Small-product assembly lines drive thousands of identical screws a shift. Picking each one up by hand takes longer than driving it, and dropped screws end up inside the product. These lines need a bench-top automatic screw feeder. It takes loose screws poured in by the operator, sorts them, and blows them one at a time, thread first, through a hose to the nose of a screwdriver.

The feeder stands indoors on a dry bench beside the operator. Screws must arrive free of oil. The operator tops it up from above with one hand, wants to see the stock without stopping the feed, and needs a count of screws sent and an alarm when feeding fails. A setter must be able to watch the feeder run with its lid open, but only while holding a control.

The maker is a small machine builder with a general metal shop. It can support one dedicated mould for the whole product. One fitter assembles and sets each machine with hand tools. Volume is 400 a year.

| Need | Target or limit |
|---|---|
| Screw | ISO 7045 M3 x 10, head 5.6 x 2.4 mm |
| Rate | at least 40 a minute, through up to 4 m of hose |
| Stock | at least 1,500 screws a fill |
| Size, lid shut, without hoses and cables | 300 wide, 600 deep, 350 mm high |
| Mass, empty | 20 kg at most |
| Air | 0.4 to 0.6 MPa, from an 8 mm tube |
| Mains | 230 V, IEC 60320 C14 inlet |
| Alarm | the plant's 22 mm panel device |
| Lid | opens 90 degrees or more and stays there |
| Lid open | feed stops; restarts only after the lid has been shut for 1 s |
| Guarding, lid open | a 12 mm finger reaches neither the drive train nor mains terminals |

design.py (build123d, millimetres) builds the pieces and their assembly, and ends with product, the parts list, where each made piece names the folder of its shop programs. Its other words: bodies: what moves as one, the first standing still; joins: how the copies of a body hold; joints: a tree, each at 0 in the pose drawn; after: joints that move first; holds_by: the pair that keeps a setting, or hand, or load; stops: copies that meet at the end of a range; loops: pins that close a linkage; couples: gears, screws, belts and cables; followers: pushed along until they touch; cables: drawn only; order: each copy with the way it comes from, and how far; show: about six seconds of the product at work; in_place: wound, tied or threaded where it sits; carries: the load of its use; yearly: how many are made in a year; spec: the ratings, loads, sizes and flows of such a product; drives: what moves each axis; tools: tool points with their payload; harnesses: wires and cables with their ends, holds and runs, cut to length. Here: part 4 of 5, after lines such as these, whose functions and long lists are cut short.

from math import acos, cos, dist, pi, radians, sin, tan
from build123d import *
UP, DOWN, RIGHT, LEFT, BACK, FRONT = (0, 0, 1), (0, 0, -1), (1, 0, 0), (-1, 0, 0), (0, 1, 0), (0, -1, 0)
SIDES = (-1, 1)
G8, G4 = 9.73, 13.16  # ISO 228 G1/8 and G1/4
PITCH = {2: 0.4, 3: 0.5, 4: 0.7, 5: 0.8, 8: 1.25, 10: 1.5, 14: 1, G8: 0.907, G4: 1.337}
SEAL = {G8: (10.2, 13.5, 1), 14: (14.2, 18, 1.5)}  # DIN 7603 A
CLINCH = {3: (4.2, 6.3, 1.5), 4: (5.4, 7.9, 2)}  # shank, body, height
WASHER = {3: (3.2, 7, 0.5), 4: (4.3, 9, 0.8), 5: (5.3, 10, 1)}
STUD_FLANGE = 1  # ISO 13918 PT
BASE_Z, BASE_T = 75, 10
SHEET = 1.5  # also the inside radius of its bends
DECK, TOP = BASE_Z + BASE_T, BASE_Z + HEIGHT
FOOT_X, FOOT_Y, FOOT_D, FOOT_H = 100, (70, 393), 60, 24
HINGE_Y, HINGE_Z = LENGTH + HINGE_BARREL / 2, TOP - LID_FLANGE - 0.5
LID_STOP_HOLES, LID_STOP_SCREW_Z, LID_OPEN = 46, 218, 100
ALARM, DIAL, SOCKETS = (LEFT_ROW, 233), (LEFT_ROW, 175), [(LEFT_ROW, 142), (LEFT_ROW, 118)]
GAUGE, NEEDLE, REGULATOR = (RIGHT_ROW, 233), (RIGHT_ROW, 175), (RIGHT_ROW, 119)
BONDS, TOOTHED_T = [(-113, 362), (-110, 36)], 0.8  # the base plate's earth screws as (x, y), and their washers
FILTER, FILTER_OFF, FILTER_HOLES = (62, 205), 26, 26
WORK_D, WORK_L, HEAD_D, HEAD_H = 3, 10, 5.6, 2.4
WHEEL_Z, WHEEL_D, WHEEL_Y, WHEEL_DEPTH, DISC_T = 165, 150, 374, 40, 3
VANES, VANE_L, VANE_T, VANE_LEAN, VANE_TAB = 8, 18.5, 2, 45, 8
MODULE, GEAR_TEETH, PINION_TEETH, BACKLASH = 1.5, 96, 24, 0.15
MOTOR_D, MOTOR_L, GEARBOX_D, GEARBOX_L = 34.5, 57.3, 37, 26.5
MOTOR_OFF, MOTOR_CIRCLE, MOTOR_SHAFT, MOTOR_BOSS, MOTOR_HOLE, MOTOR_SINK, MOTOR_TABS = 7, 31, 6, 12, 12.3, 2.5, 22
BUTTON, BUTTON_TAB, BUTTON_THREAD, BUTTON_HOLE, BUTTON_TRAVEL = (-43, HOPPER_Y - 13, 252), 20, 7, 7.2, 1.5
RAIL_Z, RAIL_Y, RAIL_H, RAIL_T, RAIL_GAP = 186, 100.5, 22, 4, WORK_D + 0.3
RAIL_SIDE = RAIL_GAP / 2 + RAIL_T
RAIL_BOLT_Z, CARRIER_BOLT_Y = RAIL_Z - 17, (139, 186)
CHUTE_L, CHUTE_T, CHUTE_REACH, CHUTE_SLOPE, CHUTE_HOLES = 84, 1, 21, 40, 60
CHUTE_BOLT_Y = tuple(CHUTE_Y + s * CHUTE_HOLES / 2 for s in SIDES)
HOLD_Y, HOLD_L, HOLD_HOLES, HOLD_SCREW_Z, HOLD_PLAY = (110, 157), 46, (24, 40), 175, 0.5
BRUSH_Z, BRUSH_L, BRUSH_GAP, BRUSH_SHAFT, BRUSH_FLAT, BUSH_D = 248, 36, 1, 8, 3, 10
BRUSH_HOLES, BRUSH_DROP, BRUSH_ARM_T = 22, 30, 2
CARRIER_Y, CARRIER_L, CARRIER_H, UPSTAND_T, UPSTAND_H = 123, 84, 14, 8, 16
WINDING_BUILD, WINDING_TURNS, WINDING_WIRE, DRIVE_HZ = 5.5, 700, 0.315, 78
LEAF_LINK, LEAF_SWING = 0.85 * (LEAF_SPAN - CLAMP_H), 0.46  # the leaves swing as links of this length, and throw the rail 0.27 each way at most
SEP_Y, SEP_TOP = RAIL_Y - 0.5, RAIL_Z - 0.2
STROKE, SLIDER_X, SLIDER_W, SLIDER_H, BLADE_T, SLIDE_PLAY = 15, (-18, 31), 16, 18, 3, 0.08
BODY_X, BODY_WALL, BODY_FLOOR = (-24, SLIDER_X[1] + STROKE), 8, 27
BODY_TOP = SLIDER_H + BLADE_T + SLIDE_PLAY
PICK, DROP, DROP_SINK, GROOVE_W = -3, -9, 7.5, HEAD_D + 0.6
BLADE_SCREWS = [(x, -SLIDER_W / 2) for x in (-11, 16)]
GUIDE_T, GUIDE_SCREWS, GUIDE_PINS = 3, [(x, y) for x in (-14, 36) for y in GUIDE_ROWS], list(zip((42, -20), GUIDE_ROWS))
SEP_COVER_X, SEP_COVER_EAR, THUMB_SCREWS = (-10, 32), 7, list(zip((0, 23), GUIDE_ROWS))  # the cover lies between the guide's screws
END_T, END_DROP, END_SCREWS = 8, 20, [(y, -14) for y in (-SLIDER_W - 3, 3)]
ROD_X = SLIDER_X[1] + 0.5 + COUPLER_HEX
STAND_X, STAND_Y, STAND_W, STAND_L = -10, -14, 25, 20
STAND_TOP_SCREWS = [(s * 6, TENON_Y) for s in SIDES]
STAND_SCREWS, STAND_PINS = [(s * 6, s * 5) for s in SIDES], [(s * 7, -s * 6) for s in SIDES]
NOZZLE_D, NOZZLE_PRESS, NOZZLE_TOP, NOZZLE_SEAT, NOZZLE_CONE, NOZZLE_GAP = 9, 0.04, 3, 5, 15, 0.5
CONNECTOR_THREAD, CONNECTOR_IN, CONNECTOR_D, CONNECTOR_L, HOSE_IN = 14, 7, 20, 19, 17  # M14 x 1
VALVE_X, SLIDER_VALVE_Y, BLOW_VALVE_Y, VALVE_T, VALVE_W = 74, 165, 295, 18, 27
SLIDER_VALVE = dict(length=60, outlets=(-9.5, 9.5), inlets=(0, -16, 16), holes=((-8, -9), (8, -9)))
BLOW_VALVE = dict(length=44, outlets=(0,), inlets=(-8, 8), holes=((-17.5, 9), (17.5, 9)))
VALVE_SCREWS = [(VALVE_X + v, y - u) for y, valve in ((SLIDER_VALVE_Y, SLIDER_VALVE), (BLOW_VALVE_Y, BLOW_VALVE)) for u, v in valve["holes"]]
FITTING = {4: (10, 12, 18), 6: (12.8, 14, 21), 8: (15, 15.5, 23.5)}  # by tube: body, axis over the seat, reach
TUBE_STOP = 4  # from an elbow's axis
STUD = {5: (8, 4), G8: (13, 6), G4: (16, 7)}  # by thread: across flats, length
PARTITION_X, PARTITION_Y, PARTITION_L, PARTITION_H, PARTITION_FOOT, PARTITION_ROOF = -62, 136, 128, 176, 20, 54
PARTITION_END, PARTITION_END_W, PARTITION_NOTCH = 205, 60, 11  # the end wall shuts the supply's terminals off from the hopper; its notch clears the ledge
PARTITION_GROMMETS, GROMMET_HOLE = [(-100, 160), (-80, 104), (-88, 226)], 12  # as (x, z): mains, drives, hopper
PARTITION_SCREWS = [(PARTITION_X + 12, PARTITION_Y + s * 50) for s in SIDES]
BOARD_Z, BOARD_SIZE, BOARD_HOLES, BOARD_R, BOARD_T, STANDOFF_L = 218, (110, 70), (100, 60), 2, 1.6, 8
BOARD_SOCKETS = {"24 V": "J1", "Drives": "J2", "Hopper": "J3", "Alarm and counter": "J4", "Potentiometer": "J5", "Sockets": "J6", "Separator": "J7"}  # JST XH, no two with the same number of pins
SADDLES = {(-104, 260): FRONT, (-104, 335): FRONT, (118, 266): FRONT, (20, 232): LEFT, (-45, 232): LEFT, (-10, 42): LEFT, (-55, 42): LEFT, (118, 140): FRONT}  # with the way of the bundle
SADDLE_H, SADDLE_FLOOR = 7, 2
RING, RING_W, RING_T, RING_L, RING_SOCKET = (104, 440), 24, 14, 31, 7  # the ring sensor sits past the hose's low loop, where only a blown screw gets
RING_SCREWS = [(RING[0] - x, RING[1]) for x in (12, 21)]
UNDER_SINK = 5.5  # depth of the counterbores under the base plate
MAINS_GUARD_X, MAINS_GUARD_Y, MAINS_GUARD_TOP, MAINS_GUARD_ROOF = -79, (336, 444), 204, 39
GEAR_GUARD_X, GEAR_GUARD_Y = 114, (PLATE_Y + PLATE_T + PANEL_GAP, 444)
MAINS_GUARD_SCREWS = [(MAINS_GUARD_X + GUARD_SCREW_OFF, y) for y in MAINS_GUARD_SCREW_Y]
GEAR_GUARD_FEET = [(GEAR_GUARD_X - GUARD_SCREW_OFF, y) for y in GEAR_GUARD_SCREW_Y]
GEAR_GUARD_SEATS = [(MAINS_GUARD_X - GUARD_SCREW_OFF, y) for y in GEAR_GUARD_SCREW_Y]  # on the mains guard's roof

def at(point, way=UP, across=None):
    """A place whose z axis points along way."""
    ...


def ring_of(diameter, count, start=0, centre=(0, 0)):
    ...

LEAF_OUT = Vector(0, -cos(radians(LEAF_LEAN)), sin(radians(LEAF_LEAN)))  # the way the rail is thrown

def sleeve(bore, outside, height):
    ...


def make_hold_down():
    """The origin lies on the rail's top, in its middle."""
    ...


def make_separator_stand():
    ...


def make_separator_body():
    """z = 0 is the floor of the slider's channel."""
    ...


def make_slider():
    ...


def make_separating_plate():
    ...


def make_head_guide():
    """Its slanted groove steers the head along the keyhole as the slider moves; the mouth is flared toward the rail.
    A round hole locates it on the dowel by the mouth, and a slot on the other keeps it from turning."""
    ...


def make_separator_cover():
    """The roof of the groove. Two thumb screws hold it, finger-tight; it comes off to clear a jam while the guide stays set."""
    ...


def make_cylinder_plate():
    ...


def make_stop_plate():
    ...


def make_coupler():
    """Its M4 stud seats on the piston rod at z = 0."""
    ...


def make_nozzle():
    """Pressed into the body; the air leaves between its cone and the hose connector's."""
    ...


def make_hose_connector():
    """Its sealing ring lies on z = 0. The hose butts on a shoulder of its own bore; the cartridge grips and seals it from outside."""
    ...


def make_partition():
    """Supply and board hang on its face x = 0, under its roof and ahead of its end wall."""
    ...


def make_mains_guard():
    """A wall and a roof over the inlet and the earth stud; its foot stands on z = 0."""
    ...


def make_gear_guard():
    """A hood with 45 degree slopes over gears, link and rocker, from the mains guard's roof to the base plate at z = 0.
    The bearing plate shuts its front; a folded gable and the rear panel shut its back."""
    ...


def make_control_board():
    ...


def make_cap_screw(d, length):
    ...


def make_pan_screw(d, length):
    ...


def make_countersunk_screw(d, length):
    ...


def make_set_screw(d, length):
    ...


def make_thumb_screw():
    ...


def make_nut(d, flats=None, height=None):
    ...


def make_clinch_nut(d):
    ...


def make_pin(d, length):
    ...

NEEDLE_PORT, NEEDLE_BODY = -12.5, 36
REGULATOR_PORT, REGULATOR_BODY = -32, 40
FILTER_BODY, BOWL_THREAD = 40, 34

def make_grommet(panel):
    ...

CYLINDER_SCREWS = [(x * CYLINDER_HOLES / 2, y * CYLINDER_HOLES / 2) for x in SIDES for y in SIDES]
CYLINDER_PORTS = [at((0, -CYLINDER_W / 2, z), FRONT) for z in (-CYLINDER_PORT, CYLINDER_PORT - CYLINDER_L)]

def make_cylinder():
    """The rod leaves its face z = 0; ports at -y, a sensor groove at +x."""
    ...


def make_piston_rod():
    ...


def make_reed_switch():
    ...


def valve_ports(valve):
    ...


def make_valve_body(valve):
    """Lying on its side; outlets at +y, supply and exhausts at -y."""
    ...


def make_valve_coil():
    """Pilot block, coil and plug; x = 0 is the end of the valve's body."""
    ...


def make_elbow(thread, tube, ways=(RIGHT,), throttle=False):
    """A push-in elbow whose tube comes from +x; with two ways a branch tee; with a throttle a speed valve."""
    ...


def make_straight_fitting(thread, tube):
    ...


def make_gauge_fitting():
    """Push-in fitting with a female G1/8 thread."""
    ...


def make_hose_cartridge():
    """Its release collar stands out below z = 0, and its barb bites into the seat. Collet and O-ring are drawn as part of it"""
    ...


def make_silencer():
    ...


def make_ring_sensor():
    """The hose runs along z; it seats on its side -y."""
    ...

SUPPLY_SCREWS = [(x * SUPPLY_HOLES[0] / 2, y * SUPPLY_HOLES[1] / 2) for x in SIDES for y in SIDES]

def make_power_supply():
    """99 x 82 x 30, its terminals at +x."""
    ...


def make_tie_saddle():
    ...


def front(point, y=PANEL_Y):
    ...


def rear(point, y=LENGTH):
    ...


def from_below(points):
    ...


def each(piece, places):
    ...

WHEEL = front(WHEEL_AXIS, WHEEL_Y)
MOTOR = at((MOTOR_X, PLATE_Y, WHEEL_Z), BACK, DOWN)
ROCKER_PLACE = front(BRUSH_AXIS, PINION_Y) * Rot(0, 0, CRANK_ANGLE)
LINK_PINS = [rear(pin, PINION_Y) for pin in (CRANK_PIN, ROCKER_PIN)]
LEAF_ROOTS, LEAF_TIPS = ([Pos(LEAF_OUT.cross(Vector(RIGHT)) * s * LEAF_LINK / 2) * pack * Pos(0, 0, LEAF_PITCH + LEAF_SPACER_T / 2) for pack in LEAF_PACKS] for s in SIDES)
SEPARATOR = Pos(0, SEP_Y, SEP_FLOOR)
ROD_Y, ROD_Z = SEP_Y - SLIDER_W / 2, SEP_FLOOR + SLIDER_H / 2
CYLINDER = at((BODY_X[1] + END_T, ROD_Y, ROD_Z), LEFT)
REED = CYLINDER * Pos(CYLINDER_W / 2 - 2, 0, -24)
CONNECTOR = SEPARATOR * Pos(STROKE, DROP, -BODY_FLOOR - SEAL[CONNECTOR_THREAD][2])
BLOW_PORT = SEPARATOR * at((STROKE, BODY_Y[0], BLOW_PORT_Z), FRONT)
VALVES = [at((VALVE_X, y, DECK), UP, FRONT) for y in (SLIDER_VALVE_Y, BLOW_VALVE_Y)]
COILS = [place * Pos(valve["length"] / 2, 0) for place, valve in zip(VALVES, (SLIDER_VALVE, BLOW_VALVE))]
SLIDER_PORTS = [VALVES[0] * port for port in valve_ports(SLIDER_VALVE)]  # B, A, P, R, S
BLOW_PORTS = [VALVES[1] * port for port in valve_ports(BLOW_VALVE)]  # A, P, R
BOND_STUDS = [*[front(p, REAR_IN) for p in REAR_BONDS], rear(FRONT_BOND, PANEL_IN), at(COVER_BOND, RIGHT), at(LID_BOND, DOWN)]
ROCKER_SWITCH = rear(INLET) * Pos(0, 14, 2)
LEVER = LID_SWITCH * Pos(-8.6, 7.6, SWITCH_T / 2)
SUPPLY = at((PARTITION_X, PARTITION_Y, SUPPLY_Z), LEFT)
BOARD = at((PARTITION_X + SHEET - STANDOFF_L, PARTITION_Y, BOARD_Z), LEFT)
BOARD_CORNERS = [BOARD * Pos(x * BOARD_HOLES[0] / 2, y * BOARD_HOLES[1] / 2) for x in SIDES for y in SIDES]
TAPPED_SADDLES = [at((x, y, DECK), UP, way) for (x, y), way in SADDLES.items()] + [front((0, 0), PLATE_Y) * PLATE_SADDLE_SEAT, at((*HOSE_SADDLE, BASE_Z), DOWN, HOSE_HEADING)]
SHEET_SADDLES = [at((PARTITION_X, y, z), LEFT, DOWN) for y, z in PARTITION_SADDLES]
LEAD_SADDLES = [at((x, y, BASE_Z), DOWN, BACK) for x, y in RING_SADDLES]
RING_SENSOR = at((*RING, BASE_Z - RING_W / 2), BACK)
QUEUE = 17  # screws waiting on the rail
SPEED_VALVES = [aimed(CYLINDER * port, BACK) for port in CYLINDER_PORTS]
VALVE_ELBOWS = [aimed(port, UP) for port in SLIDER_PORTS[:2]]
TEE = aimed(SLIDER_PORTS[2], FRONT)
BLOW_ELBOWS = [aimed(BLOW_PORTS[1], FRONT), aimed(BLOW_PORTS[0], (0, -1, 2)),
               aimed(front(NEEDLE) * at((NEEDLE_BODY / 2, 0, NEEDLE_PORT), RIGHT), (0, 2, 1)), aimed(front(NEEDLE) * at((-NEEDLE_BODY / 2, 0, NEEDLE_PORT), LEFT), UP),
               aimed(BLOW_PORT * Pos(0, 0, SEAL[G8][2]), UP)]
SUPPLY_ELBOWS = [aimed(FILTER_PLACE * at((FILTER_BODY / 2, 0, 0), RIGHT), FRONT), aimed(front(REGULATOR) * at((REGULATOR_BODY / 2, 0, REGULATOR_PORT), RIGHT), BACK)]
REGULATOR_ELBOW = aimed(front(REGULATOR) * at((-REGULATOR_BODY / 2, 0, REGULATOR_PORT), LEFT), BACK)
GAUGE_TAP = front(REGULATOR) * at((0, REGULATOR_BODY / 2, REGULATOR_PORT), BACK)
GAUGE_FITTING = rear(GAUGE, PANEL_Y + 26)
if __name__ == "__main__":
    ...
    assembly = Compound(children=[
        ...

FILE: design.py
        *each(make_cap_screw(3, 16), [at((-RAIL_SIDE - CHUTE_T, y, RAIL_BOLT_Z), LEFT) for y in CHUTE_BOLT_Y]),  # Chute screw
        *each(make_nut(3), [at((RAIL_SIDE + CHUTE_T, y, RAIL_BOLT_Z), RIGHT) for y in CHUTE_BOLT_Y]),  # Chute nut
        *each(make_hold_down(), [Pos(0, y, RAIL_Z) for y in HOLD_Y]),  # Hold-down plate
        *each(make_cap_screw(3, 8), [at((RAIL_SIDE + UPSTAND_T + SHEET, y + hole, HOLD_SCREW_Z), RIGHT) for y in HOLD_Y for hole in HOLD_HOLES]),  # Hold-down screw
        *each(make_pan_screw(WORK_D, WORK_L), [Pos(0, RAIL_Y + 3 + (HEAD_D + 0.4) * k, RAIL_Z) for k in range(QUEUE)]),  # Fed screw

        Pos(STAND_X, SEP_Y + STAND_Y, DECK) * make_separator_stand(),  # Separator stand-1
        *each(make_pin(3, 12), [Pos(STAND_X + x, SEP_Y + STAND_Y + y, DECK - 6) for x, y in STAND_PINS]),  # Stand dowel
        *each(make_cap_screw(5, 16), from_below([(STAND_X + x, SEP_Y + STAND_Y + y) for x, y in STAND_SCREWS])),  # Stand screw
        SEPARATOR * make_separator_body(),  # Separator body-1
        *each(make_cap_screw(4, 30), [SEPARATOR * Pos(STAND_X + x, STAND_Y + y, -UNDER_SINK) for x, y in STAND_TOP_SCREWS]),  # Body screw
        SEPARATOR * make_slider(),  # Slider-1
        SEPARATOR * Pos(0, 0, SLIDER_H) * make_separating_plate(),  # Separating plate-1
        *each(make_countersunk_screw(3, 8), [Pos(x, SEP_Y + y, SEP_TOP - 0.1) for x, y in BLADE_SCREWS]),  # Separating plate screw
        SEPARATOR * Pos(0, 0, BODY_TOP) * make_head_guide(),  # Head guide-1
        SEPARATOR * Pos(0, 0, BODY_TOP + GUIDE_T) * make_separator_cover(),  # Separator cover-1
        *each(make_pin(3, 8), [SEPARATOR * at((x, y, BODY_TOP + GUIDE_T), DOWN) for x, y in GUIDE_PINS]),  # Guide dowel
        *each(make_cap_screw(3, 10), [SEPARATOR * Pos(x, y, BODY_TOP + GUIDE_T) for x, y in GUIDE_SCREWS]),  # Guide screw
        *each(make_thumb_screw(), [SEPARATOR * Pos(x, y, BODY_TOP + 2 * GUIDE_T) for x, y in THUMB_SCREWS]),  # Thumb screw
        SEPARATOR * at((BODY_X[0] - END_T, 0, 0), RIGHT) * make_stop_plate(),  # Stop plate-1
        SEPARATOR * at((BODY_X[1], 0, 0), RIGHT) * make_cylinder_plate(),  # Cylinder plate-1
        *each(make_cap_screw(4, 16), [SEPARATOR * at((x + s * END_T, y, z), (s, 0, 0)) for x, s in zip(BODY_X, SIDES) for y, z in END_SCREWS]),  # End plate screw
        at((SLIDER_X[0] - 25, ROD_Y, ROD_Z), LEFT) * make_set_screw(5, 25),  # Stop screw-1
        at((BODY_X[0] - END_T, ROD_Y, ROD_Z), LEFT) * make_nut(5),  # Stop nut-1
        CYLINDER * make_cylinder(),  # Cylinder-1
        at((ROD_X, ROD_Y, ROD_Z), LEFT) * make_piston_rod(),  # Piston rod-1
        at((ROD_X, ROD_Y, ROD_Z), LEFT) * make_coupler(),  # Coupler-1
        *each(make_cap_screw(4, 10), [CYLINDER * Pos(x, y, END_T - 4.5) for x, y in CYLINDER_SCREWS]),  # Cylinder screw
        REED * make_reed_switch(),  # Reed switch-1
        SEPARATOR * Pos(STROKE, DROP, -NOZZLE_TOP) * make_nozzle(),  # Nozzle-1
        BLOW_PORT * sleeve(*SEAL[G8]),  # Port seal-1
        CONNECTOR * sleeve(*SEAL[CONNECTOR_THREAD]),  # Connector seal-1
        CONNECTOR * make_hose_connector(),  # Hose connector-1
        CONNECTOR * Pos(0, 0, -CONNECTOR_L) * make_hose_cartridge(),  # Hose cartridge-1
        RING_SENSOR * make_ring_sensor(),  # Ring sensor-1
        *each(make_cap_screw(3, 30), [at((x, y, BASE_Z - RING_W), DOWN) for x, y in RING_SCREWS]),  # Ring sensor screw

        VALVES[0] * make_valve_body(SLIDER_VALVE),  # Slider valve-1
        COILS[0] * make_valve_coil(),  # Slider valve coil-1
        VALVES[1] * make_valve_body(BLOW_VALVE),  # Blow valve-1
        COILS[1] * make_valve_coil(),  # Blow valve coil-1
        *each(make_cap_screw(3, 25), [Pos(x, y, DECK + VALVE_T) for x, y in VALVE_SCREWS]),  # Valve screw
        *each(make_silencer(), SLIDER_PORTS[3:] + BLOW_PORTS[2:]),  # Silencer
        TEE * make_elbow(G8, 6, (RIGHT, LEFT)),  # Tee-1
        *each(make_elbow(G8, 4), VALVE_ELBOWS),  # Valve elbow
        *each(make_elbow(5, 4, throttle=True), SPEED_VALVES),  # Speed valve
        *each(make_elbow(G8, 6), BLOW_ELBOWS),  # Blow elbow
        *each(make_elbow(G4, 8), SUPPLY_ELBOWS),  # Supply elbow
        REGULATOR_ELBOW * make_elbow(G4, 6),  # Regulator elbow-1
        GAUGE_TAP * make_straight_fitting(G8, 4),  # Gauge tap-1
        GAUGE_FITTING * make_gauge_fitting(),  # Gauge fitting-1

        Pos(PARTITION_X, PARTITION_Y, DECK) * make_partition(),  # Partition-1
        *each(make_cap_screw(4, 10), [Pos(x, y, DECK + SHEET) for x, y in PARTITION_SCREWS]),  # Partition screw
        *each(make_grommet(SHEET), [rear(p, PARTITION_END) for p in PARTITION_GROMMETS]),  # Partition grommet
        SUPPLY * make_power_supply(),  # Power supply-1
        *each(sleeve(*WASHER[3]), [SUPPLY * at((x, y, -SHEET), DOWN) for x, y in SUPPLY_SCREWS]),  # Supply washer
        *each(make_pan_screw(3, 4), [SUPPLY * at((x, y, -SHEET - WASHER[3][2]), DOWN) for x, y in SUPPLY_SCREWS]),  # Supply screw
        *each(sleeve(3, CLINCH[3][0], STANDOFF_L), [corner * Pos(0, 0, -STANDOFF_L) for corner in BOARD_CORNERS]),  # Standoff
        BOARD * make_control_board(),  # Control board-1
        *each(make_pan_screw(3, 6), [corner * Pos(0, 0, BOARD_T) for corner in BOARD_CORNERS]),  # Board screw
        *each(make_tie_saddle(), TAPPED_SADDLES + SHEET_SADDLES + LEAD_SADDLES),  # Tie saddle
        *each(make_pan_screw(3, 8), [place * Pos(0, 0, SADDLE_FLOOR) for place in TAPPED_SADDLES + LEAD_SADDLES]),  # Saddle screw
        *each(make_pan_screw(3, 6), [place * Pos(0, 0, SADDLE_FLOOR) for place in SHEET_SADDLES]),  # Short saddle screw
        *each(make_clinch_nut(3), [place * at((0, 0, -SHEET), DOWN) for place in SHEET_SADDLES]),  # Saddle nut

        Pos(MAINS_GUARD_X, MAINS_GUARD_Y[0], DECK) * make_mains_guard(),  # Mains guard-1
        Pos(0, GEAR_GUARD_Y[0], DECK) * make_gear_guard(),  # Gear guard-1
        *each(make_clinch_nut(4), [at((x, y, MAINS_GUARD_TOP - SHEET), DOWN) for x, y in GEAR_GUARD_SEATS] + [Pos(x, y, DECK + SHEET) for x, y in GEAR_GUARD_FEET]),  # Guard nut
        *each(make_cap_screw(4, 10), [Pos(x, y, DECK + SHEET) for x, y in MAINS_GUARD_SCREWS]),  # Mains guard screw
        *each(make_cap_screw(4, 8), [Pos(x, y, MAINS_GUARD_TOP + SHEET) for x, y in GEAR_GUARD_SEATS] + from_below(GEAR_GUARD_FEET)),  # Gear guard screw
    ])


def made(material, finish, *names, **more):
    return {name: {"folder": name.lower().replace(" ", "_").replace("-", "_"), "material": material, "finish": finish, **more} for name in names}


def standard(size, *names, **more):
    return {name: {"bought": size, **more} for name in names}


def unit(name, *parts):
    """A bought unit; each part is (piece, material, finish, grams, threads...)."""
    return {piece: {"bought": name, "material": material, "finish": finish, "grams": grams, **({"threads": threads} if threads else {})} for piece, material, finish, grams, *threads in parts}


def thread(male, d, place, length, pitch=None):
    """A thread that runs down from a place."""
    place = place if isinstance(place, Location) else Pos(place)
    return {"male": male, "d": d, "pitch": pitch or PITCH[d], "from": list(place.position), "to": list((place * Pos(0, 0, -length)).position)}


def stud(d):
    return thread(True, d, (0, 0, 0), STUD[d][1])


def one(*names):
    return [f"{name}-1" for name in names]


def some(name, last, first=1):
    return [f"{name}-{k}" for k in range(first, last + 1)]


def put(copies, way=None, travel=40):
    return {"put": copies, "from": list(way), "travel": travel} if way else {"put": copies}


def group(name, *steps):
    return {"group": name, "steps": list(steps)}


def hinge(name, on, place, axis, **more):
    return {"name": name, "type": "hinge", "on": on, "moves": name, "at": list(place.position), "axis": list(axis), **more}


def mouth(copy, place, by="fitting", **more):
    """A harness end that leaves along the place's z axis."""
    return {"on": copy, "by": by, "at": list(place.position), "out": list(place.z_axis.direction), **more}


def tube_end(copy, place, tube, side=1):
    """The tube is pushed home in its elbow."""
    return mouth(copy, place * at((side * TUBE_STOP, 0, FITTING[tube][1]), (side, 0, 0)))


def board_end(harness, **more):
    return {"board": "Control board-1", "ref": BOARD_SOCKETS[harness], **more}


def terminals(copy, place, points, way, by):
    """An end whose wires, numbered from 1, each have their point."""
    middle = sum(map(Vector, points), Vector()) / len(points)
    return mouth(copy, place * at(middle, way), by, pins={str(k): list((place * Pos(point)).position) for k, point in enumerate(points, 1)})


def tie(k, bundle=4):
    place = (TAPPED_SADDLES + SHEET_SADDLES + LEAD_SADDLES)[k - 1] * Pos(0, 0, SADDLE_H + bundle / 2 + 0.3)
    return {"tie": f"Tie saddle-{k}", "at": list(place.position), "along": list(place.x_axis.direction)}


def through_grommet(k):
    """Two points that lead a bundle out through the partition's end wall."""
    x, z = PARTITION_GROMMETS[k - 1]
    return [[x, PARTITION_END - SHEET / 2 + s * 4, z] for s in SIDES]


def upright_tie(copy, x, y):
    return {"tie": copy, "at": [x, y, DECK + 33], "along": list(UP)}


def motor_tie(bundle):
    """Round the motor's can, with the bundle along its upper outer side."""
    place = MOTOR * Pos(0, -MOTOR_OFF, 3 - MOTOR_L) * Rot(0, 0, -65) * Pos(0, -(MOTOR_D + bundle) / 2 - 0.3)
    return {"tie": "Gear motor-1", "at": list(place.position), "along": list(FRONT)}


def from_board(size, *leads):
    """Wires from the board's pins in turn; each lead is (net, end, colour, amps)."""
    return [[net, f"board.{pin}", end, f"{size} {colour}", amps] for pin, (net, end, colour, amps) in enumerate(leads, 1)]


def air_line(name, tube, start, end, *way, **more):
    kind = {4: "PU hose 4x2.5", 6: "PU hose 6x4", 8: "PU hose 8x5"}[tube]
    return {"name": name, "after": WIRED_AFTER, "ends": {"a": start, "b": end}, "runs": [["a", *way, "b"]], "cables": [{"kind": kind, "d": tube, "from": "a", "to": "b"}], **more}


def stud_lug(k, way):
    """A ring lug on a weld stud's flange, whose wire leaves along way."""
    place = BOND_STUDS[k - 1] * Pos(0, 0, STUD_FLANGE)
    return mouth(f"Bonding stud-{k}" if k < len(BOND_STUDS) else "Lid bonding stud-1", at(place.position, way), "ring M4", row=list(place.z_axis.direction))


def base_lug(k, way):
    return mouth(f"Earth screw-{k}", at((*BONDS[k - 1], DECK + TOOTHED_T), way), "ring M4", row=list(UP))


def earth_lead(name, after, start, end, *way):
    return {"name": name, "after": after, "ends": {"a": start, "b": end}, "runs": [["a", *way, "b"]], "wires": [["PE", "a.1", "b.1", "0.75 mm2 green-yellow flex"]]}


BEIGE = "#d6ccc3 paint"
WIRED_AFTER = "Panel screw-4"
SIGNALS = (("+24V_IO", "brown"), ("REQUEST{}", "white"), ("GND", "blue"), ("DONE{}", "black"))

product = {
    "name": "Air-blow automatic screw feeder",
    "yearly": 400,
    "pieces": {
        **made("steel DC01", BEIGE, "Cover", "Lid ledge", "Front panel", "Rear panel"),
        **made("structural steel S355", BEIGE, "Lid stop"),
        **made("aluminium 5052-H32", BEIGE, "Lid", "Lid rib"),
        **made("galvanised steel DX51D", "zinc steel", "Partition", "Mains guard", "Gear guard"),
        **made("aluminium 6061-T6", "aluminium", "Base plate", "Bearing plate", "Bearing housing", "Wheel hub", "Rocker", "Hopper post", "Bridge", "Rail carrier", "Separator stand",
               "Separator body", "Cylinder plate", "Stop plate"),
        **made("stainless steel 304", "stainless steel", "Hopper trough", "Hopper front wall", "Hopper rear wall", "Wheel disc", "Wheel rim", "Wheel lip", "Vane", "Passage plate",
               "Brush arm", "Chute", "Hold-down plate", "Leaf spacer"),
        **made("stainless steel 304", "chrome", "Handle"),  # polished bright, not plated
        **made("stainless steel 303", "stainless steel", "Wheel shaft", "Bearing spacer", "Brush shaft", "Rail spacer", "Core post", "Coupler"),
        **made("tool steel O1", "steel", "Rail strip", "Separating plate", "Head guide"),
        **made("tool steel P20", "steel", "Slider"),
        **made("steel C45", "blackened steel", "Pinion"),
        **made("mild steel S235", "zinc steel", "Countermass", "Armature", "Leaf clamp", "Strike plate"),
        **made("spring steel", "blackened steel", "Leaf spring", flexible=True),
        **made("electrical steel M400-50A", "steel", "Magnet core"),
        **made("copper winding", "copper", "Winding"),
        **made("brass C360", "brass", "Nozzle", "Hose connector"),
        **made("acetal (POM)", "white plastic", "Gear", "Link"),
        **made("ABS", "#3f3534 plastic", "Window frame"),
        **made("acrylic", "clear", "Pane", "Separator cover"),
        **made("FR4", "green plastic", "Control board"),
        **made("acetal (POM)", "black plastic", "Button collar"),

        **standard("ISO7045 M2x6", "Gauge screw"),
        **standard("ISO7045 M2x10", "Switch screw"),
        **standard("ISO7045 M3x4", "Supply screw"),  # they may enter the supply by 2 at most
        **standard("ISO7045 M3x6", "Board screw", "Short saddle screw"),
        **standard("ISO7045 M3x8", "Motor screw", "Brush screw", "Saddle screw", "Catch screw"),
        **standard("ISO7045 M4x8", "Lid stop screw", "Ledge screw"),
        **standard("ISO7045 M4x10", "Filter screw", "Earth screw"),
        **standard("ISO7045 M4x12", "Handle screw"),
        **standard("ISO7380 M3x8", "Bridge screw"),
        **standard("ISO7380 M4x10", "Cover screw", "Panel screw", finish="zinc steel"),
        **standard("TAPPING 2x7", "Frame screw"),
        **standard("ISO4762 M3x8", "Hold-down screw"),
        **standard("ISO4762 M3x10", "Passage plate screw", "Guide screw"),
        **standard("ISO4762 M3x16", "Barrier screw", "Rail screw", "Chute screw"),
        **standard("ISO4762 M3x25", "Core screw", "Valve screw"),
        **standard("ISO4762 M3x30", "Ring sensor screw"),
        **standard("ISO4762 M4x8", "Hopper screw", "Gear guard screw"),
        **standard("ISO4762 M4x10", "Cylinder screw", "Partition screw", "Mains guard screw"),
        **standard("ISO4762 M4x12", "Housing screw", "Post screw"),
        **standard("ISO4762 M4x16", "Bearing plate screw", "End plate screw", "Leaf screw"),
        **standard("ISO4762 M4x30", "Armature screw", "Body screw"),
        **standard("ISO4762 M5x16", "Stand screw"),
        **standard("ISO4762 M5x45", "Mount screw"),
        **standard("ISO10642 M3x8", "Inlet screw", "Separating plate screw"),
        **standard("ISO10642 M3x10", "Wheel screw"),
        **standard("ISO10642 M4x10", "Hinge screw"),
        **standard("ISO4026 M3x6", "Knob screw"),
        **standard("ISO4026 M4x5", "Rocker set screw"),
        **standard("ISO4026 M4x6", "Pinion set screw"),
        **standard("ISO4026 M5x12", "Hub set screw"),
        **standard("ISO4026 M5x25", "Stop screw"),
        **standard("ISO4026 M8x30", "Jack screw"),
        **standard("ISO4032 M2", "Gauge nut", "Switch nut"),
        **standard("ISO4032 M3", "Chute nut"),
        **standard("ISO4032 M4", "Earth nut"),
        **standard("ISO4032 M5", "Stop nut"),
        **standard("ISO4032 M10", "Foot nut"),
        **standard("ISO7089 M3", "Supply washer"),
        **standard("ISO7089 M4", "Hopper washer"),
        **standard("ISO7089 M5", "Mount washer"),
        **standard("CLINCH M3", "Inlet nut", "Saddle nut", "Catch nut"),
        **standard("CLINCH M4", "Hinge nut", "Lid stop nut", "Ledge nut", "Guard nut"),
        **standard("CLINCH M4", "Hopper nut", material="hardened stainless steel", finish="stainless steel"),  # the kind for stainless sheet
        **standard("STANDOFF M3x8", "Standoff"),
        **standard("STUD M4x16", "Earth stud"),
        **standard("ISO2338 3x8", "Guide dowel"),
        **standard("ISO2338 3x12", "Stand dowel"),
        **standard("DIN6799 6", "Brush clip"),
        **standard("BEARING 6001", "Bearing outer ring", "Bearing inner ring"),
        **standard("shaft circlip DIN 471 12 x 1, groove 11.5 x 1.1", "Circlip", material="spring steel", finish="blackened steel", grams=0.5, flexible=True),
        **standard("work in bulk: pan head screw M3 x 10", "Fed screw", material="steel", finish="zinc steel", grams=0.8, prop=True),
        **unit("flat sealing ring DIN 7603 10 x 13.5 x 1, copper, for M10", ("Port seal", "copper", "copper", 0.55)),
        **unit("flat sealing ring DIN 7603 14 x 18 x 1.5, copper, for M14", ("Connector seal", "copper", "copper", 1.3)),
        **unit("toothed lock washer DIN 6797 A 4.3", ("Earth washer", "spring steel", "zinc steel", 0.15)),
        **unit("weld stud M4 x 10, ISO 13918 PT, steel 4.8, copper plated", *[(name, "mild steel S235", "copper plated steel", 0.9, thread(True, 4, (0, 0, 10), 8)) for name in ("Panel stud", "Bonding stud")]),
        **unit("weld stud M4 x 10, ISO 13918 PT, AlMg3", ("Lid bonding stud", "aluminium", "aluminium", 0.3, thread(True, 4, (0, 0, 10), 8))),
        **unit("serrated flange nut M4, class 8, zinc plated", *[(name, "steel", "zinc steel", 1.5, thread(False, 4, (0, 0, 4.6), 4.6)) for name in ("Panel nut", "Bonding nut")]),
        **unit("shim ring 4 x 8 x 0.5, steel, DIN 988", ("Link washer", "steel", "steel", 0.15)),
        **unit("knurled thumb screw DIN 653 M3 x 12, steel, zinc plated", ("Thumb screw", "steel", "zinc steel", 2.8, thread(True, 3, (0, 0, 0), 12))),
        **unit("parallel key DIN6885 A 4 x 4 x 25, steel C45", ("Key", "steel", "steel", 3)),
        **unit("shoulder screw 4 x 6, M3, 12.9", ("Link pin", "steel", "blackened steel", 1.8, thread(True, 3, (0, 0, 0), 7))),
        **unit("flanged plain bush 8 x 10 x 7.5, flange 15, plastic", ("Bush", "pom", "grey plastic", 0.4)),

        **unit("levelling foot M10 x 53, rubber base 60", ("Foot pad", "rubber", "#241d1d plastic", 63),
               ("Foot stud", "steel", "zinc steel", 52, thread(True, 10, (0, 0, DECK), DECK - FOOT_H - 8))),
        **unit("torque hinge 40 x 40, left, 1.2 N m, for M4", ("Hinge fixed leaf", "zinc", "black paint", 38), ("Hinge lid leaf", "zinc", "black paint", 27)),
        **unit("magnetic catch 32 x 13, 3 kg", ("Catch housing", "abs", "white plastic", 2), ("Catch magnet", "ferrite magnet between mild steel poles", "zinc steel", 5.5)),
        **unit("flashing buzzer 22 mm, red, 24 V 20 mA", ("Alarm body", "pa6", "#2e211f plastic", 16, thread(True, 22, (0, 0, 0), 16, 1.5)), ("Alarm lens", "pc", "#5c1a1c plastic", 4)),
        **unit("ring nut M22x1.5, plastic", ("Alarm nut", "pa6", "black plastic", 2, thread(False, 22, (0, 0, 8), 8, 1.5))),
        **unit("rotary potentiometer 24 mm, 10k linear, round shaft 20, M8", ("Potentiometer", "steel", "zinc steel", 16, thread(True, 8, (0, 0, 6.5), 8, 0.75)),
               ("Potentiometer shaft", "aluminium", "aluminium", 2)),
        **unit("panel nut M8x0.75", ("Potentiometer nut", "brass", "nickel", 0.9, thread(False, 8, (0, 0, 2), 2, 0.75))),
        **unit("potentiometer dial 38, 300 degrees", ("Dial", "aluminium", "black paint", 1.5)),
        **unit("pointer knob 26 with aluminium cap, 6 mm shaft", ("Speed knob", "bakelite", "black plastic", 9, thread(False, 3, at((0, 10, 12), BACK), 7)), ("Knob cap", "aluminium", "aluminium", 0.3)),
        **unit("round panel socket M12x1, 4 pins with solder cups, 125 V 5 A", ("Socket shell", "zinc", "nickel", 5.2, thread(True, 12, (0, 0, 8), 9.5, 1)), ("Socket insert", "phenolic", "black plastic", 1)),
        **unit("thin panel nut M12x1, 14 across flats", ("Socket nut", "brass", "nickel", 1, thread(False, 12, (0, 0, 2), 2, 1))),
        **unit("aviation plug 12 mm, 4 contacts, 5 mm cable, 125 V, 5 A", ("Signal plug", "zinc", "nickel", 13, thread(False, 12, (0, 0, 8), 5, 1))),
        **unit("LCD totalising counter 48 x 24, 24 V input, snap-in", ("Counter", "abs", "#cfc8b8 plastic", 56), ("Counter display", "glass", "#55523c plastic", 2)),
        **unit("panel pressure gauge 40 with front flange, 0 to 10 bar, G1/8 at the back", ("Gauge case", "steel", "chrome", 68, thread(True, G8, (0, 0, -25), 8)),
               ("Gauge dial", "aluminium", "white paint", 2), ("Gauge pointer", "aluminium", "black paint", 0.1), ("Gauge glass", "acrylic", "clear", 2)),
        **unit("panel needle valve G1/8, brass, 10 bar",
               ("Needle valve", "brass", "nickel", 85, thread(True, 12, (0, 0, 6), 7.5, 1), thread(False, 5, (0, 0, 7), 16, 0.5), *[thread(False, G8, at((s * NEEDLE_BODY / 2, 0, NEEDLE_PORT), (s, 0, 0)), 8) for s in SIDES]),
               ("Needle", "brass", "brass", 8, thread(True, 5, (0, 0, 20), 26, 0.5))),
        **unit("knurled lock nut M5x0.5", ("Needle lock nut", "brass", "nickel", 1.4, thread(False, 5, (0, 0, 3), 3, 0.5))),
        **unit("panel nut M12x1, 14 across flats", ("Needle valve nut", "brass", "nickel", 1.5, thread(False, 12, (0, 0, 3), 3, 1))),
        **unit("air pressure regulator G1/4, 0.5 to 8.5 bar, panel mount",
               ("Regulator body", "aluminium", "aluminium", 130, thread(False, G8, at((0, REGULATOR_BODY / 2, REGULATOR_PORT), BACK), 8.5),
                *[thread(False, G4, at((s * REGULATOR_BODY / 2, 0, REGULATOR_PORT), (s, 0, 0)), 12.5) for s in SIDES]),
               ("Regulator bonnet", "pom", "black plastic", 45, thread(True, 30, (0, 0, 9), 10.5, 1.5)), ("Regulator knob", "pom", "black plastic", 10)),
        **unit("ring nut M30x1.5, plastic", ("Regulator nut", "pom", "black plastic", 3, thread(False, 30, (0, 0, 7), 7, 1.5))),
        **unit("IEC appliance inlet with switch and fuse, C14, 10 A, screwed", ("Mains inlet", "pa6", "black plastic", 28), ("Mains rocker", "pc", "red plastic", 1.5)),
        **unit("air filter G1/4, 5 micron, 10 bar, with drain",
               ("Filter head", "aluminium", "aluminium", 95, *[thread(False, G4, at((s * FILTER_BODY / 2, 0, 0), (s, 0, 0)), 12.5) for s in SIDES],
                *[thread(False, 4, at((s * FILTER_HOLES / 2, -FILTER_OFF, 0), FRONT), 10) for s in SIDES], thread(False, BOWL_THREAD, (0, 0, -7.5), 5.5, 1)),
               ("Filter bowl", "pc", "clear", 25, thread(True, BOWL_THREAD, (0, 0, -8), 5, 1))),
        **unit("rubber grommet for a 12 mm hole, 12 x 8, 2 mm panel", ("Grommet", "rubber", "black rubber", 0.8)),
        **unit("rubber grommet for a 12 mm hole, 12 x 8, 1.5 mm panel", ("Partition grommet", "rubber", "black rubber", 0.8)),

        **unit("gear motor 37 mm, 24 V, 35 rpm, 0.7 N m", ("Gear motor", "steel", "zinc steel", 163, *[thread(False, 3, (x, y, 0), 3) for x, y in ring_of(MOTOR_CIRCLE, 6, 30, (0, -MOTOR_OFF))]),
               ("Motor shaft", "steel", "steel", 7)),
        **unit("lath brush 36, nylon, two M3 holes", ("Brush back", "aluminium", "aluminium", 9, *[thread(False, 3, (s * BRUSH_HOLES / 2, 0, BRUSH_FLAT), 2 * BRUSH_FLAT) for s in SIDES]),
               ("Bristles", "pa6", "white plastic", 1)),
        **unit("coil former EI 48, stack 12", ("Coil former", "pa6", "black plastic", 3)),
        **unit("fork light barrier, 20 mm gap, 24 V NPN, with lead", ("Light barrier", "abs", "black plastic", 25)),
        **unit("inductive ring sensor, 15 mm bore, 24 V NPN, M8 connector", ("Ring sensor", "pbt", "blue plastic", 30)),
        **unit("lever microswitch 20 x 10, gold contacts, 30 V DC 0.1 A, solder lugs", ("Lid switch", "pbt", "black plastic", 1.6), ("Lid switch lever", "stainless steel", "stainless steel", 0.15)),
        **unit("panel push button 7 mm, momentary, 1 NO, gold contacts, 30 V DC 0.1 A, solder lugs", ("Set-up button", "pbt", "black plastic", 2, thread(True, BUTTON_THREAD, (0, 0, 4), 5.5, 0.75)),
               ("Button plunger", "pom", "green plastic", 0.4)),
        **unit("panel nut M7x0.75", ("Button nut", "brass", "nickel", 0.8, thread(False, BUTTON_THREAD, (0, 0, 2), 2, 0.75))),
        **unit("compact air cylinder 16 x 20, inside thread M4",
               ("Cylinder", "aluminium", "aluminium", 90, *[thread(False, 4, (x, y, 0), 8) for x, y in CYLINDER_SCREWS], *[thread(False, 5, port, 4.5) for port in CYLINDER_PORTS]),
               ("Piston rod", "stainless steel", "stainless steel", 19, thread(False, 4, (0, 0, 0), 10))),
        **unit("cylinder reed switch for a 4 mm groove, 24 V, with clamp screw and lead", ("Reed switch", "pa6", "black plastic", 5)),
        **unit("pneumatic solenoid valve 5/2, G1/8, 24 V DC 3 W", ("Slider valve", "aluminium", "aluminium", 58, *[thread(False, G8, port, 8) for port in valve_ports(SLIDER_VALVE)]),
               ("Slider valve coil", "pa6 over copper", "black plastic", 63)),
        **unit("pneumatic solenoid valve 3/2, G1/8, 24 V DC 3 W, closed at rest", ("Blow valve", "aluminium", "aluminium", 43, *[thread(False, G8, port, 8) for port in valve_ports(BLOW_VALVE)]),
               ("Blow valve coil", "pa6 over copper", "black plastic", 63)),
        # Silencers and fittings come with a sealing ring on the thread, which is drawn as part of them
        **unit("sintered silencer G1/8, flat", ("Silencer", "brass", "brass", 6, stud(G8))),
        **unit("push-in branch tee G1/8, 6 mm tube, swivelling, 10 bar", ("Tee", "pbt", "black plastic", 16, stud(G8))),
        **unit("push-in elbow G1/8, 4 mm tube, swivelling, 10 bar", ("Valve elbow", "pbt", "black plastic", 11, stud(G8))),
        **unit("push-in elbow G1/8, 6 mm tube, swivelling, 10 bar", ("Blow elbow", "pbt", "black plastic", 13, stud(G8))),
        **unit("push-in elbow G1/4, 6 mm tube, swivelling, 10 bar", ("Regulator elbow", "pbt", "black plastic", 21, stud(G4))),
        **unit("push-in elbow G1/4, 8 mm tube, swivelling, 10 bar", ("Supply elbow", "pbt", "black plastic", 23, stud(G4))),
        **unit("one-way flow control elbow M5, 4 mm tube, meter-out, swivelling", ("Speed valve", "pbt", "black plastic", 8, stud(5))),
        **unit("push-in pneumatic fitting G1/4, 8 mm tube, straight, 10 bar", ("Air inlet", "brass", "nickel", 18, stud(G4))),
        **unit("push-in pneumatic fitting G1/8, 4 mm tube, straight, 10 bar", ("Gauge tap", "brass", "nickel", 9, stud(G8))),
        **unit("push-in pneumatic fitting G1/8 female, 4 mm tube, 10 bar", ("Gauge fitting", "brass", "nickel", 13, thread(False, G8, (0, 0, 7), 7))),
        **unit("push-in cartridge for 10 mm tube, press-in, with collet and NBR O-ring, 10 bar", ("Hose cartridge", "brass", "nickel", 9)),
        **unit("cable tie saddle 15 x 9.5, for an M3 screw", ("Tie saddle", "pa6", "white plastic", 0.6)),
        **unit("enclosed power supply 24 V 50 W, 2.2 A, 99 x 82 x 30", ("Power supply", "aluminium", "aluminium", 230, *[thread(False, 3, (x, y, 2), 2) for x, y in SUPPLY_SCREWS])),
    },
    "bodies": {
        "frame": one("Base plate"),
        "wheel": one("Wheel shaft", "Bearing spacer", "Wheel hub", "Hub set screw", "Wheel disc", "Wheel rim", "Wheel lip", "Key", "Gear", "Circlip") + some("Vane", VANES) + some("Wheel screw", 3) + some("Bearing inner ring", 2),
        "pinion": one("Motor shaft", "Pinion", "Pinion set screw", "Link pin", "Link washer"),
        "link": one("Link"),
        "brush": one("Brush shaft", "Rocker", "Rocker set screw", "Brush clip", "Brush arm", "Brush back", "Bristles") + some("Brush screw", 4) + ["Link pin-2", "Link washer-2"],
        "front leaves": some("Leaf spring", 2),
        "rear leaves": some("Leaf spring", 4, 3),
        "rail": one("Rail carrier", "Armature") + some("Armature screw", 2) + some("Rail strip", 2) + some("Rail spacer", 4) + some("Rail screw", 2) + some("Chute", 2) + some("Chute screw", 2)
                + some("Chute nut", 2) + some("Hold-down plate", 2) + some("Hold-down screw", 4) + some("Leaf spacer", 8, 5) + some("Leaf clamp", 4, 3) + some("Leaf screw", 8, 5) + some("Fed screw", QUEUE),
        "slider": one("Slider", "Separating plate", "Coupler", "Piston rod") + some("Separating plate screw", 2),
        "lid": one("Lid", "Handle", "Strike plate", "Window frame", "Pane", "Lid bonding stud") + ["Bonding nut-5"] + some("Lid rib", 2) + some("Handle screw", 2) + some("Frame screw", 4)
               + some("Hinge lid leaf", 2) + some("Hinge screw", 8, 5) + some("Hinge nut", 8, 5),
        "lid switch": one("Lid switch lever"),
        "button": one("Button plunger"),
        "speed knob": one("Potentiometer shaft", "Speed knob", "Knob cap", "Knob screw"),
        "regulator knob": one("Regulator knob"),
        "needle": one("Needle"),
        "needle lock": one("Needle lock nut"),
        "pointer": one("Gauge pointer"),
        "mains switch": one("Mains rocker"),
    },
    "joins": [
        ["Lid ledge-1", "Cover-1", "weld"], *[[rib, "Lid-1", "weld"] for rib in some("Lid rib", 2)],  # spot welds
        *[[pin, "Front panel-1", "weld"] for pin in some("Panel stud", 2) + ["Bonding stud-3"]],  # studs by capacitor discharge, which leaves the face unmarked
        *[[pin, "Rear panel-1", "weld"] for pin in some("Bonding stud", 2)], ["Bonding stud-4", "Cover-1", "weld"], ["Lid bonding stud-1", "Lid-1", "weld"],
        *[["Hopper trough-1", wall, "weld"] for wall in one("Hopper front wall", "Hopper rear wall")],  # TIG, as on the wheel
        *[[piece, "Wheel disc-1", "weld"] for piece in one("Wheel rim") + some("Vane", VANES)], *[[vane, "Wheel rim-1", "weld"] for vane in some("Vane", VANES)],
        ["Wheel lip-1", "Wheel rim-1", "weld"],
        ["Pane-1", "Window frame-1", "glue"],
        ["Winding-1", "Coil former-1", "glue"], ["Coil former-1", "Magnet core-1", "glue"],  # varnish
        # Nuts, standoffs and the earth stud are self-clinching: the sheet flows into their undercut
        *[[nut, "Rear panel-1", "press"] for nut in some("Hinge nut", 4) + some("Lid stop nut", 2) + some("Inlet nut", 2) + one("Earth stud")],
        *[[nut, "Lid-1", "press"] for nut in some("Hinge nut", 8, 5)],
        *[[nut, "Lid ledge-1", "press"] for nut in some("Ledge nut", 2) + some("Catch nut", 2)],
        *[[nut, "Hopper rear wall-1", "press"] for nut in some("Hopper nut", 2)],
        *[[post, "Partition-1", "press"] for post in some("Standoff", 4) + some("Saddle nut", 2)],
        *[[nut, "Mains guard-1", "press"] for nut in some("Guard nut", 2)],
        *[[nut, "Gear guard-1", "press"] for nut in some("Guard nut", 4, 3)],
        *[[pin, "Base plate-1", "press"] for pin in some("Stand dowel", 2)],
        *[[pin, "Separator body-1", "press"] for pin in some("Guide dowel", 2)],
        *[[ring, "Wheel shaft-1", "press"] for ring in some("Bearing inner ring", 2)],
        ["Bush-1", "Bridge-1", "press"], ["Bush-2", "Bearing plate-1", "press"],  # sold oversize, and drawn as pressed in
        ["Nozzle-1", "Separator body-1", "press"],
        ["Hose cartridge-1", "Hose connector-1", "press"],
        *[[f"Socket insert-{k}", f"Socket shell-{k}", "press"] for k in (1, 2)], ["Gauge glass-1", "Gauge case-1", "press"],
        ["Bristles-1", "Brush back-1", "glue"],  # the brush is sold with its tufts anchored in the back
        ["Counter-1", "Front panel-1", "snap"],
        ["Reed switch-1", "Cylinder-1", "clamp"],  # by a screw of its own, which is drawn as part of it
    ],
    # What is set once and then locked has no joint: feet, jack screws, stop screw, speed valves, reed switch, lid switch, catch, brush, passage plate and hold-down plates
    "joints": [
        hinge("wheel", "frame", WHEEL, FRONT),
        hinge("pinion", "frame", MOTOR, FRONT),
        hinge("link", "pinion", LINK_PINS[0], FRONT),
        hinge("brush", "frame", ROCKER_PLACE, FRONT, range=[-43, 42]),  # as far as the crank swings it
        # The leaves are clamped at both ends and bend in an S
        hinge("front leaves", "frame", LEAF_ROOTS[0], RIGHT, range=[-LEAF_SWING, LEAF_SWING], flexes="Leaf spring-1"),
        hinge("rear leaves", "frame", LEAF_ROOTS[1], RIGHT, range=[-0.5, 0.5], flexes="Leaf spring-3"),
        hinge("rail", "front leaves", LEAF_TIPS[0], RIGHT, range=[-0.5, 0.5], flexes="Leaf spring-1"),
        {"name": "slider", "type": "slide", "on": "frame", "moves": "slider", "at": [0, ROD_Y, ROD_Z], "axis": list(RIGHT), "range": [0, STROKE]},
        # The hinges hold 2.4 N m against the lid's 1.6. Open, it leans on its stop past centre; shut, the catch keeps it from springing back off the lid switch.
        hinge("lid", "frame", Pos(0, HINGE_Y, HINGE_Z), LEFT, range=[0, LID_OPEN], holds_by=one("Hinge fixed leaf", "Hinge lid leaf")),
        hinge("lid switch", "frame", LEVER, BACK, range=[0, 10.4]),
        {"name": "button", "type": "slide", "on": "frame", "moves": "button", "at": list(BUTTON), "axis": list(DOWN), "range": [0, BUTTON_TRAVEL]},
        hinge("speed knob", "frame", front(DIAL), BACK, range=[-60, 240]),
        hinge("regulator knob", "frame", front(REGULATOR), BACK),  # it is pulled out to unlock, and ends after several turns
        {"name": "needle", "type": "screw", "on": "frame", "moves": "needle", "at": list(front(NEEDLE).position), "axis": list(FRONT), "pitch": 0.5, "range": [-1440, 1440],
         "after": {"needle lock": 1800}, "holds_by": one("Needle lock nut", "Needle valve")},
        {"name": "needle lock", "type": "screw", "on": "needle", "moves": "needle lock", "at": list(front(NEEDLE).position), "axis": list(FRONT), "pitch": 0.5, "range": [0, 7200]},
        hinge("pointer", "frame", front(GAUGE), BACK, range=[0, 270], holds_by="load"),
        hinge("mains switch", "frame", ROCKER_SWITCH, UP, range=[0, 18]),
    ],
    "stops": [
        {"joint": "slider", "at": 0, "between": one("Slider", "Stop screw")},
        {"joint": "slider", "at": STROKE, "between": one("Slider", "Cylinder plate")},
        {"joint": "lid", "at": 0, "between": one("Lid", "Lid ledge")},
        {"joint": "lid", "at": LID_OPEN, "between": one("Lid", "Lid stop")},
    ],
    "couples": [{"follows": "pinion", "drive": "wheel", "ratio": -GEAR_TEETH / PINION_TEETH, "between": one("Pinion", "Gear")}],
    "loops": [{"between": ["link", "brush"], "at": list(LINK_PINS[1].position), "axis": list(FRONT)},
              {"between": ["rail", "rear leaves"], "at": list(LEAF_TIPS[1].position), "axis": list(RIGHT)}],
    "followers": [{"joint": "lid switch", "between": one("Lid switch lever", "Lid rib"), "toward": 1}],
    "drives": [
        {"joint": "wheel", "by": one("Gear motor", "Motor shaft"), "rated": 2.5, "peak": 7, "speed": 52.5, "brake": False},  # 0.7 N m x 4 x 0.9
        {"joint": "slider", "by": one("Cylinder", "Piston rod"), "rated": 75, "peak": 90, "speed": 150, "brake": False},  # rod side, at 5 and 6 bar
        {"joint": "front leaves", "by": one("Winding", "Armature"), "rated": 0.35, "peak": 0.6, "speed": round(2 * pi * DRIVE_HZ * LEAF_SWING), "brake": False},  # 12 and 20 N at the armature
    ],
    "tools": [{"on": "Separating plate-1", "at": [0, SEP_Y + PICK, SEP_TOP], "payload_kg": 0.001},
              {"on": "Vane-1", "at": [WHEEL_D / 2 - 12, WHEEL_Y - WHEEL_DEPTH / 2, WHEEL_Z + 6], "payload_kg": 0.5}],
    # Set screws, jack screws, link pins, the coupler and the screws of motor, wheel, brush, vibrator, rail and slider go in with medium thread locker.
    "order": [
        put(one("Base plate")),
        *[step for k in range(1, 5) for step in (group(f"foot {k}", put([f"Foot pad-{k}", f"Foot stud-{k}"]), put([f"Foot nut-{k}"], UP)), put([f"@foot {k}"], DOWN))],
        group("slider valve", put(one("Slider valve", "Slider valve coil")), put(some("Silencer", 2), LEFT), put(one("Tee"), LEFT), put(some("Valve elbow", 2), RIGHT)),
        group("blow valve", put(one("Blow valve", "Blow valve coil")), put(["Silencer-3"], LEFT), put(["Blow elbow-1"], LEFT), put(["Blow elbow-2"], RIGHT)),
        put(["@slider valve"], UP), put(["@blow valve"], UP), put(some("Valve screw", 4), UP), put(some("Tie saddle", len(SADDLES)), UP), put(some("Saddle screw", len(SADDLES)), UP),
        put(some("Tie saddle", 15, 13), DOWN), put(some("Saddle screw", 13, 11), DOWN), put(some("Earth washer", 3, 2), UP), put(some("Earth screw", 2), UP),
        group("mains guard", put(one("Mains guard")), put(some("Guard nut", 2), DOWN)), put(["@mains guard"], UP), put(some("Mains guard screw", 2), UP),

        group("wheel", put(one("Wheel disc")), put(some("Vane", VANES), FRONT), put(one("Wheel rim"), FRONT, 50), put(one("Wheel lip"), FRONT)),
        group("shaft", put(one("Wheel shaft")), put(["Bearing outer ring-1", "Bearing inner ring-1"], BACK, 60), put(one("Bearing spacer"), BACK, 60)),
        group("lifter", put(one("Bearing plate")), put(["Bush-2"], BACK), put(one("Bearing housing"), FRONT), put(some("Housing screw", 4), FRONT),
              put(["@shaft"], FRONT, 60), put(["Bearing outer ring-2", "Bearing inner ring-2"], BACK),
              put(one("Gear motor", "Motor shaft"), FRONT), put(some("Motor screw", 4), BACK), put(one("Pinion"), BACK), put(one("Pinion set screw"), LEFT, 15),
              put(one("Key"), UP, 15), put(one("Gear"), BACK), put(one("Circlip"), BACK), put(one("Wheel hub"), FRONT), put(one("Hub set screw"), UP),
              put(["@wheel"], FRONT), put(some("Wheel screw", 3), FRONT, 60), *[put([copy], TAPPED_SADDLES[len(SADDLES)].z_axis.direction) for copy in ("Tie saddle-9", "Saddle screw-9")]),
        put(["@lifter"], UP), put(some("Bearing plate screw", 3), DOWN),

        put(some("Hopper post", 2), UP), put(some("Post screw", 2), DOWN),
        group("hopper", put(one("Hopper rear wall")), put(some("Hopper nut", 2), UP), put(one("Hopper trough"), FRONT), put(one("Hopper front wall"), FRONT),
              put(one("Lid switch", "Lid switch lever"), FRONT), put(some("Switch screw", 2), FRONT), put(some("Switch nut", 2), BACK),
              put(one("Set-up button", "Button plunger"), DOWN), put(one("Button collar"), UP), put(one("Button nut"), UP)),
        put(["@hopper"], UP, 180), put(some("Hopper screw", 2), DOWN), put(some("Hopper washer", 2), UP), put(some("Hopper screw", 4, 3), UP),

        group("magnet", put(one("Coil former")), {"put": one("Winding"), "in_place": "wound"}, put(one("Magnet core"), BACK)),
        group("rail", put(one("Rail carrier")), put(one("Armature"), DOWN), put(some("Armature screw", 2), DOWN), put(["Rail strip-1"], LEFT), put(some("Rail spacer", 4), LEFT),
              put(["Rail strip-2"], LEFT), put(some("Rail screw", 2), LEFT), put(["Chute-1"], LEFT), put(some("Chute screw", 2), LEFT), put(["Chute-2"], RIGHT), put(some("Chute nut", 2), RIGHT)),
        group("vibrator", put(one("Countermass")), put(some("Jack screw", 4), UP),
              put(some("Core post", 2), UP), put(["@magnet"], UP), put(some("Core screw", 2), UP),
              put(["Leaf spacer-1"], LEAF_OUT), put(["Leaf spring-1"], LEAF_OUT), put(["Leaf spacer-2", "Leaf spacer-6"], LEAF_OUT), put(["Leaf spring-2"], LEAF_OUT),
              put(["Leaf clamp-1"], LEAF_OUT), put(some("Leaf screw", 2), LEAF_OUT), put(["Leaf spacer-5"], -LEAF_OUT, 10),
              put(["@rail"], RIGHT, 70), put(["Leaf clamp-3"], FRONT), put(some("Leaf screw", 6, 5), LEAF_OUT, 18),
              put(["Leaf spacer-3", "Leaf spacer-7"], -LEAF_OUT), put(["Leaf spring-3"], -LEAF_OUT), put(["Leaf spacer-4", "Leaf spacer-8"], -LEAF_OUT), put(["Leaf spring-4"], -LEAF_OUT),
              put(["Leaf clamp-2", "Leaf clamp-4"], -LEAF_OUT), put(some("Leaf screw", 4, 3) + some("Leaf screw", 8, 7), -LEAF_OUT)),
        {"put": ["@vibrator"], "path": [[0, -42, 0], [0, 0, 190]]}, put(some("Mount washer", 2), UP), put(some("Mount screw", 2), UP, 60),
        *[put([screw], UP) for screw in some("Fed screw", QUEUE)],  # samples, by which the plates are set
        put(some("Hold-down plate", 2), RIGHT), put(some("Hold-down screw", 4), RIGHT),
        group("bridge", put(one("Bridge")), put(["Bush-1"], FRONT), put(one("Light barrier"), FRONT), put(some("Barrier screw", 2), FRONT)),
        put(["@bridge"], UP, 70), put(some("Bridge screw", 2), BACK), put(one("Passage plate"), UP, 60), put(some("Passage plate screw", 2), BACK),

        put(one("Brush shaft"), BACK, 220), put(one("Brush clip"), UP), put(one("Rocker"), BACK), put(one("Rocker set screw"), (-1, 0, 1)),
        group("brush", put(one("Brush arm")), put(one("Brush back", "Bristles"), LEFT), put(some("Brush screw", 2), RIGHT)),
        {"put": ["@brush"], "path": [[10, 0, 0], [0, 0, 80]]}, put(some("Brush screw", 4, 3), RIGHT), put(some("Link washer", 2), BACK), put(one("Link"), BACK), put(some("Link pin", 2), BACK),
        group("gear guard", put(one("Gear guard")), put(some("Guard nut", 4, 3), UP)),
        put(["@gear guard"], BACK), put(some("Gear guard screw", 2), UP), put(some("Gear guard screw", 4, 3), DOWN),

        put(["Tie saddle-10"], DOWN), put(["Saddle screw-10"], DOWN), put(one("Ring sensor"), DOWN), put(some("Ring sensor screw", 2), DOWN),
        group("cylinder", put(one("Cylinder", "Piston rod")), put(one("Coupler"), LEFT), put(one("Cylinder plate"), LEFT, 50), put(some("Cylinder screw", 4), LEFT),
              put(some("Speed valve", 2), UP), put(one("Reed switch"), RIGHT, 60)),
        group("separator", put(one("Separator body")), put(one("Nozzle"), DOWN), put(one("Connector seal"), DOWN), put(one("Hose connector"), DOWN),
              put(one("Hose cartridge"), DOWN), put(some("Guide dowel", 2), UP),
              put(["@cylinder"], RIGHT), put(some("End plate screw", 4, 3), RIGHT, 80),
              put(one("Stop plate"), LEFT), put(some("End plate screw", 2), LEFT), put(one("Port seal"), FRONT), put(["Blow elbow-5"], FRONT)),
        put(some("Stand dowel", 2), UP), put(one("Separator stand"), UP, 120), put(some("Stand screw", 2), DOWN),
        {"put": ["@separator"], "path": [[0, -20, 0], [0, 0, 150]]}, put(some("Body screw", 2), UP, 60),
        put(one("Slider"), UP), put(one("Separating plate"), UP), put(some("Separating plate screw", 2), UP), put(one("Stop screw"), LEFT), put(one("Stop nut"), LEFT),
        put(one("Head guide"), UP), put(some("Guide screw", 4), UP), put(one("Separator cover"), UP), put(some("Thumb screw", 2), UP),

        group("electrics", put(one("Partition")), put(some("Standoff", 4) + some("Saddle nut", 2), RIGHT), put(some("Tie saddle", 12, 11), LEFT, 70), put(some("Short saddle screw", 2), LEFT, 70),
              *[put([grommet], BACK) for grommet in some("Partition grommet", 3)], put(one("Power supply"), LEFT), put(some("Supply washer", 4), RIGHT), put(some("Supply screw", 4), RIGHT),
              put(one("Control board"), LEFT, 70), put(some("Board screw", 4), LEFT, 70)),
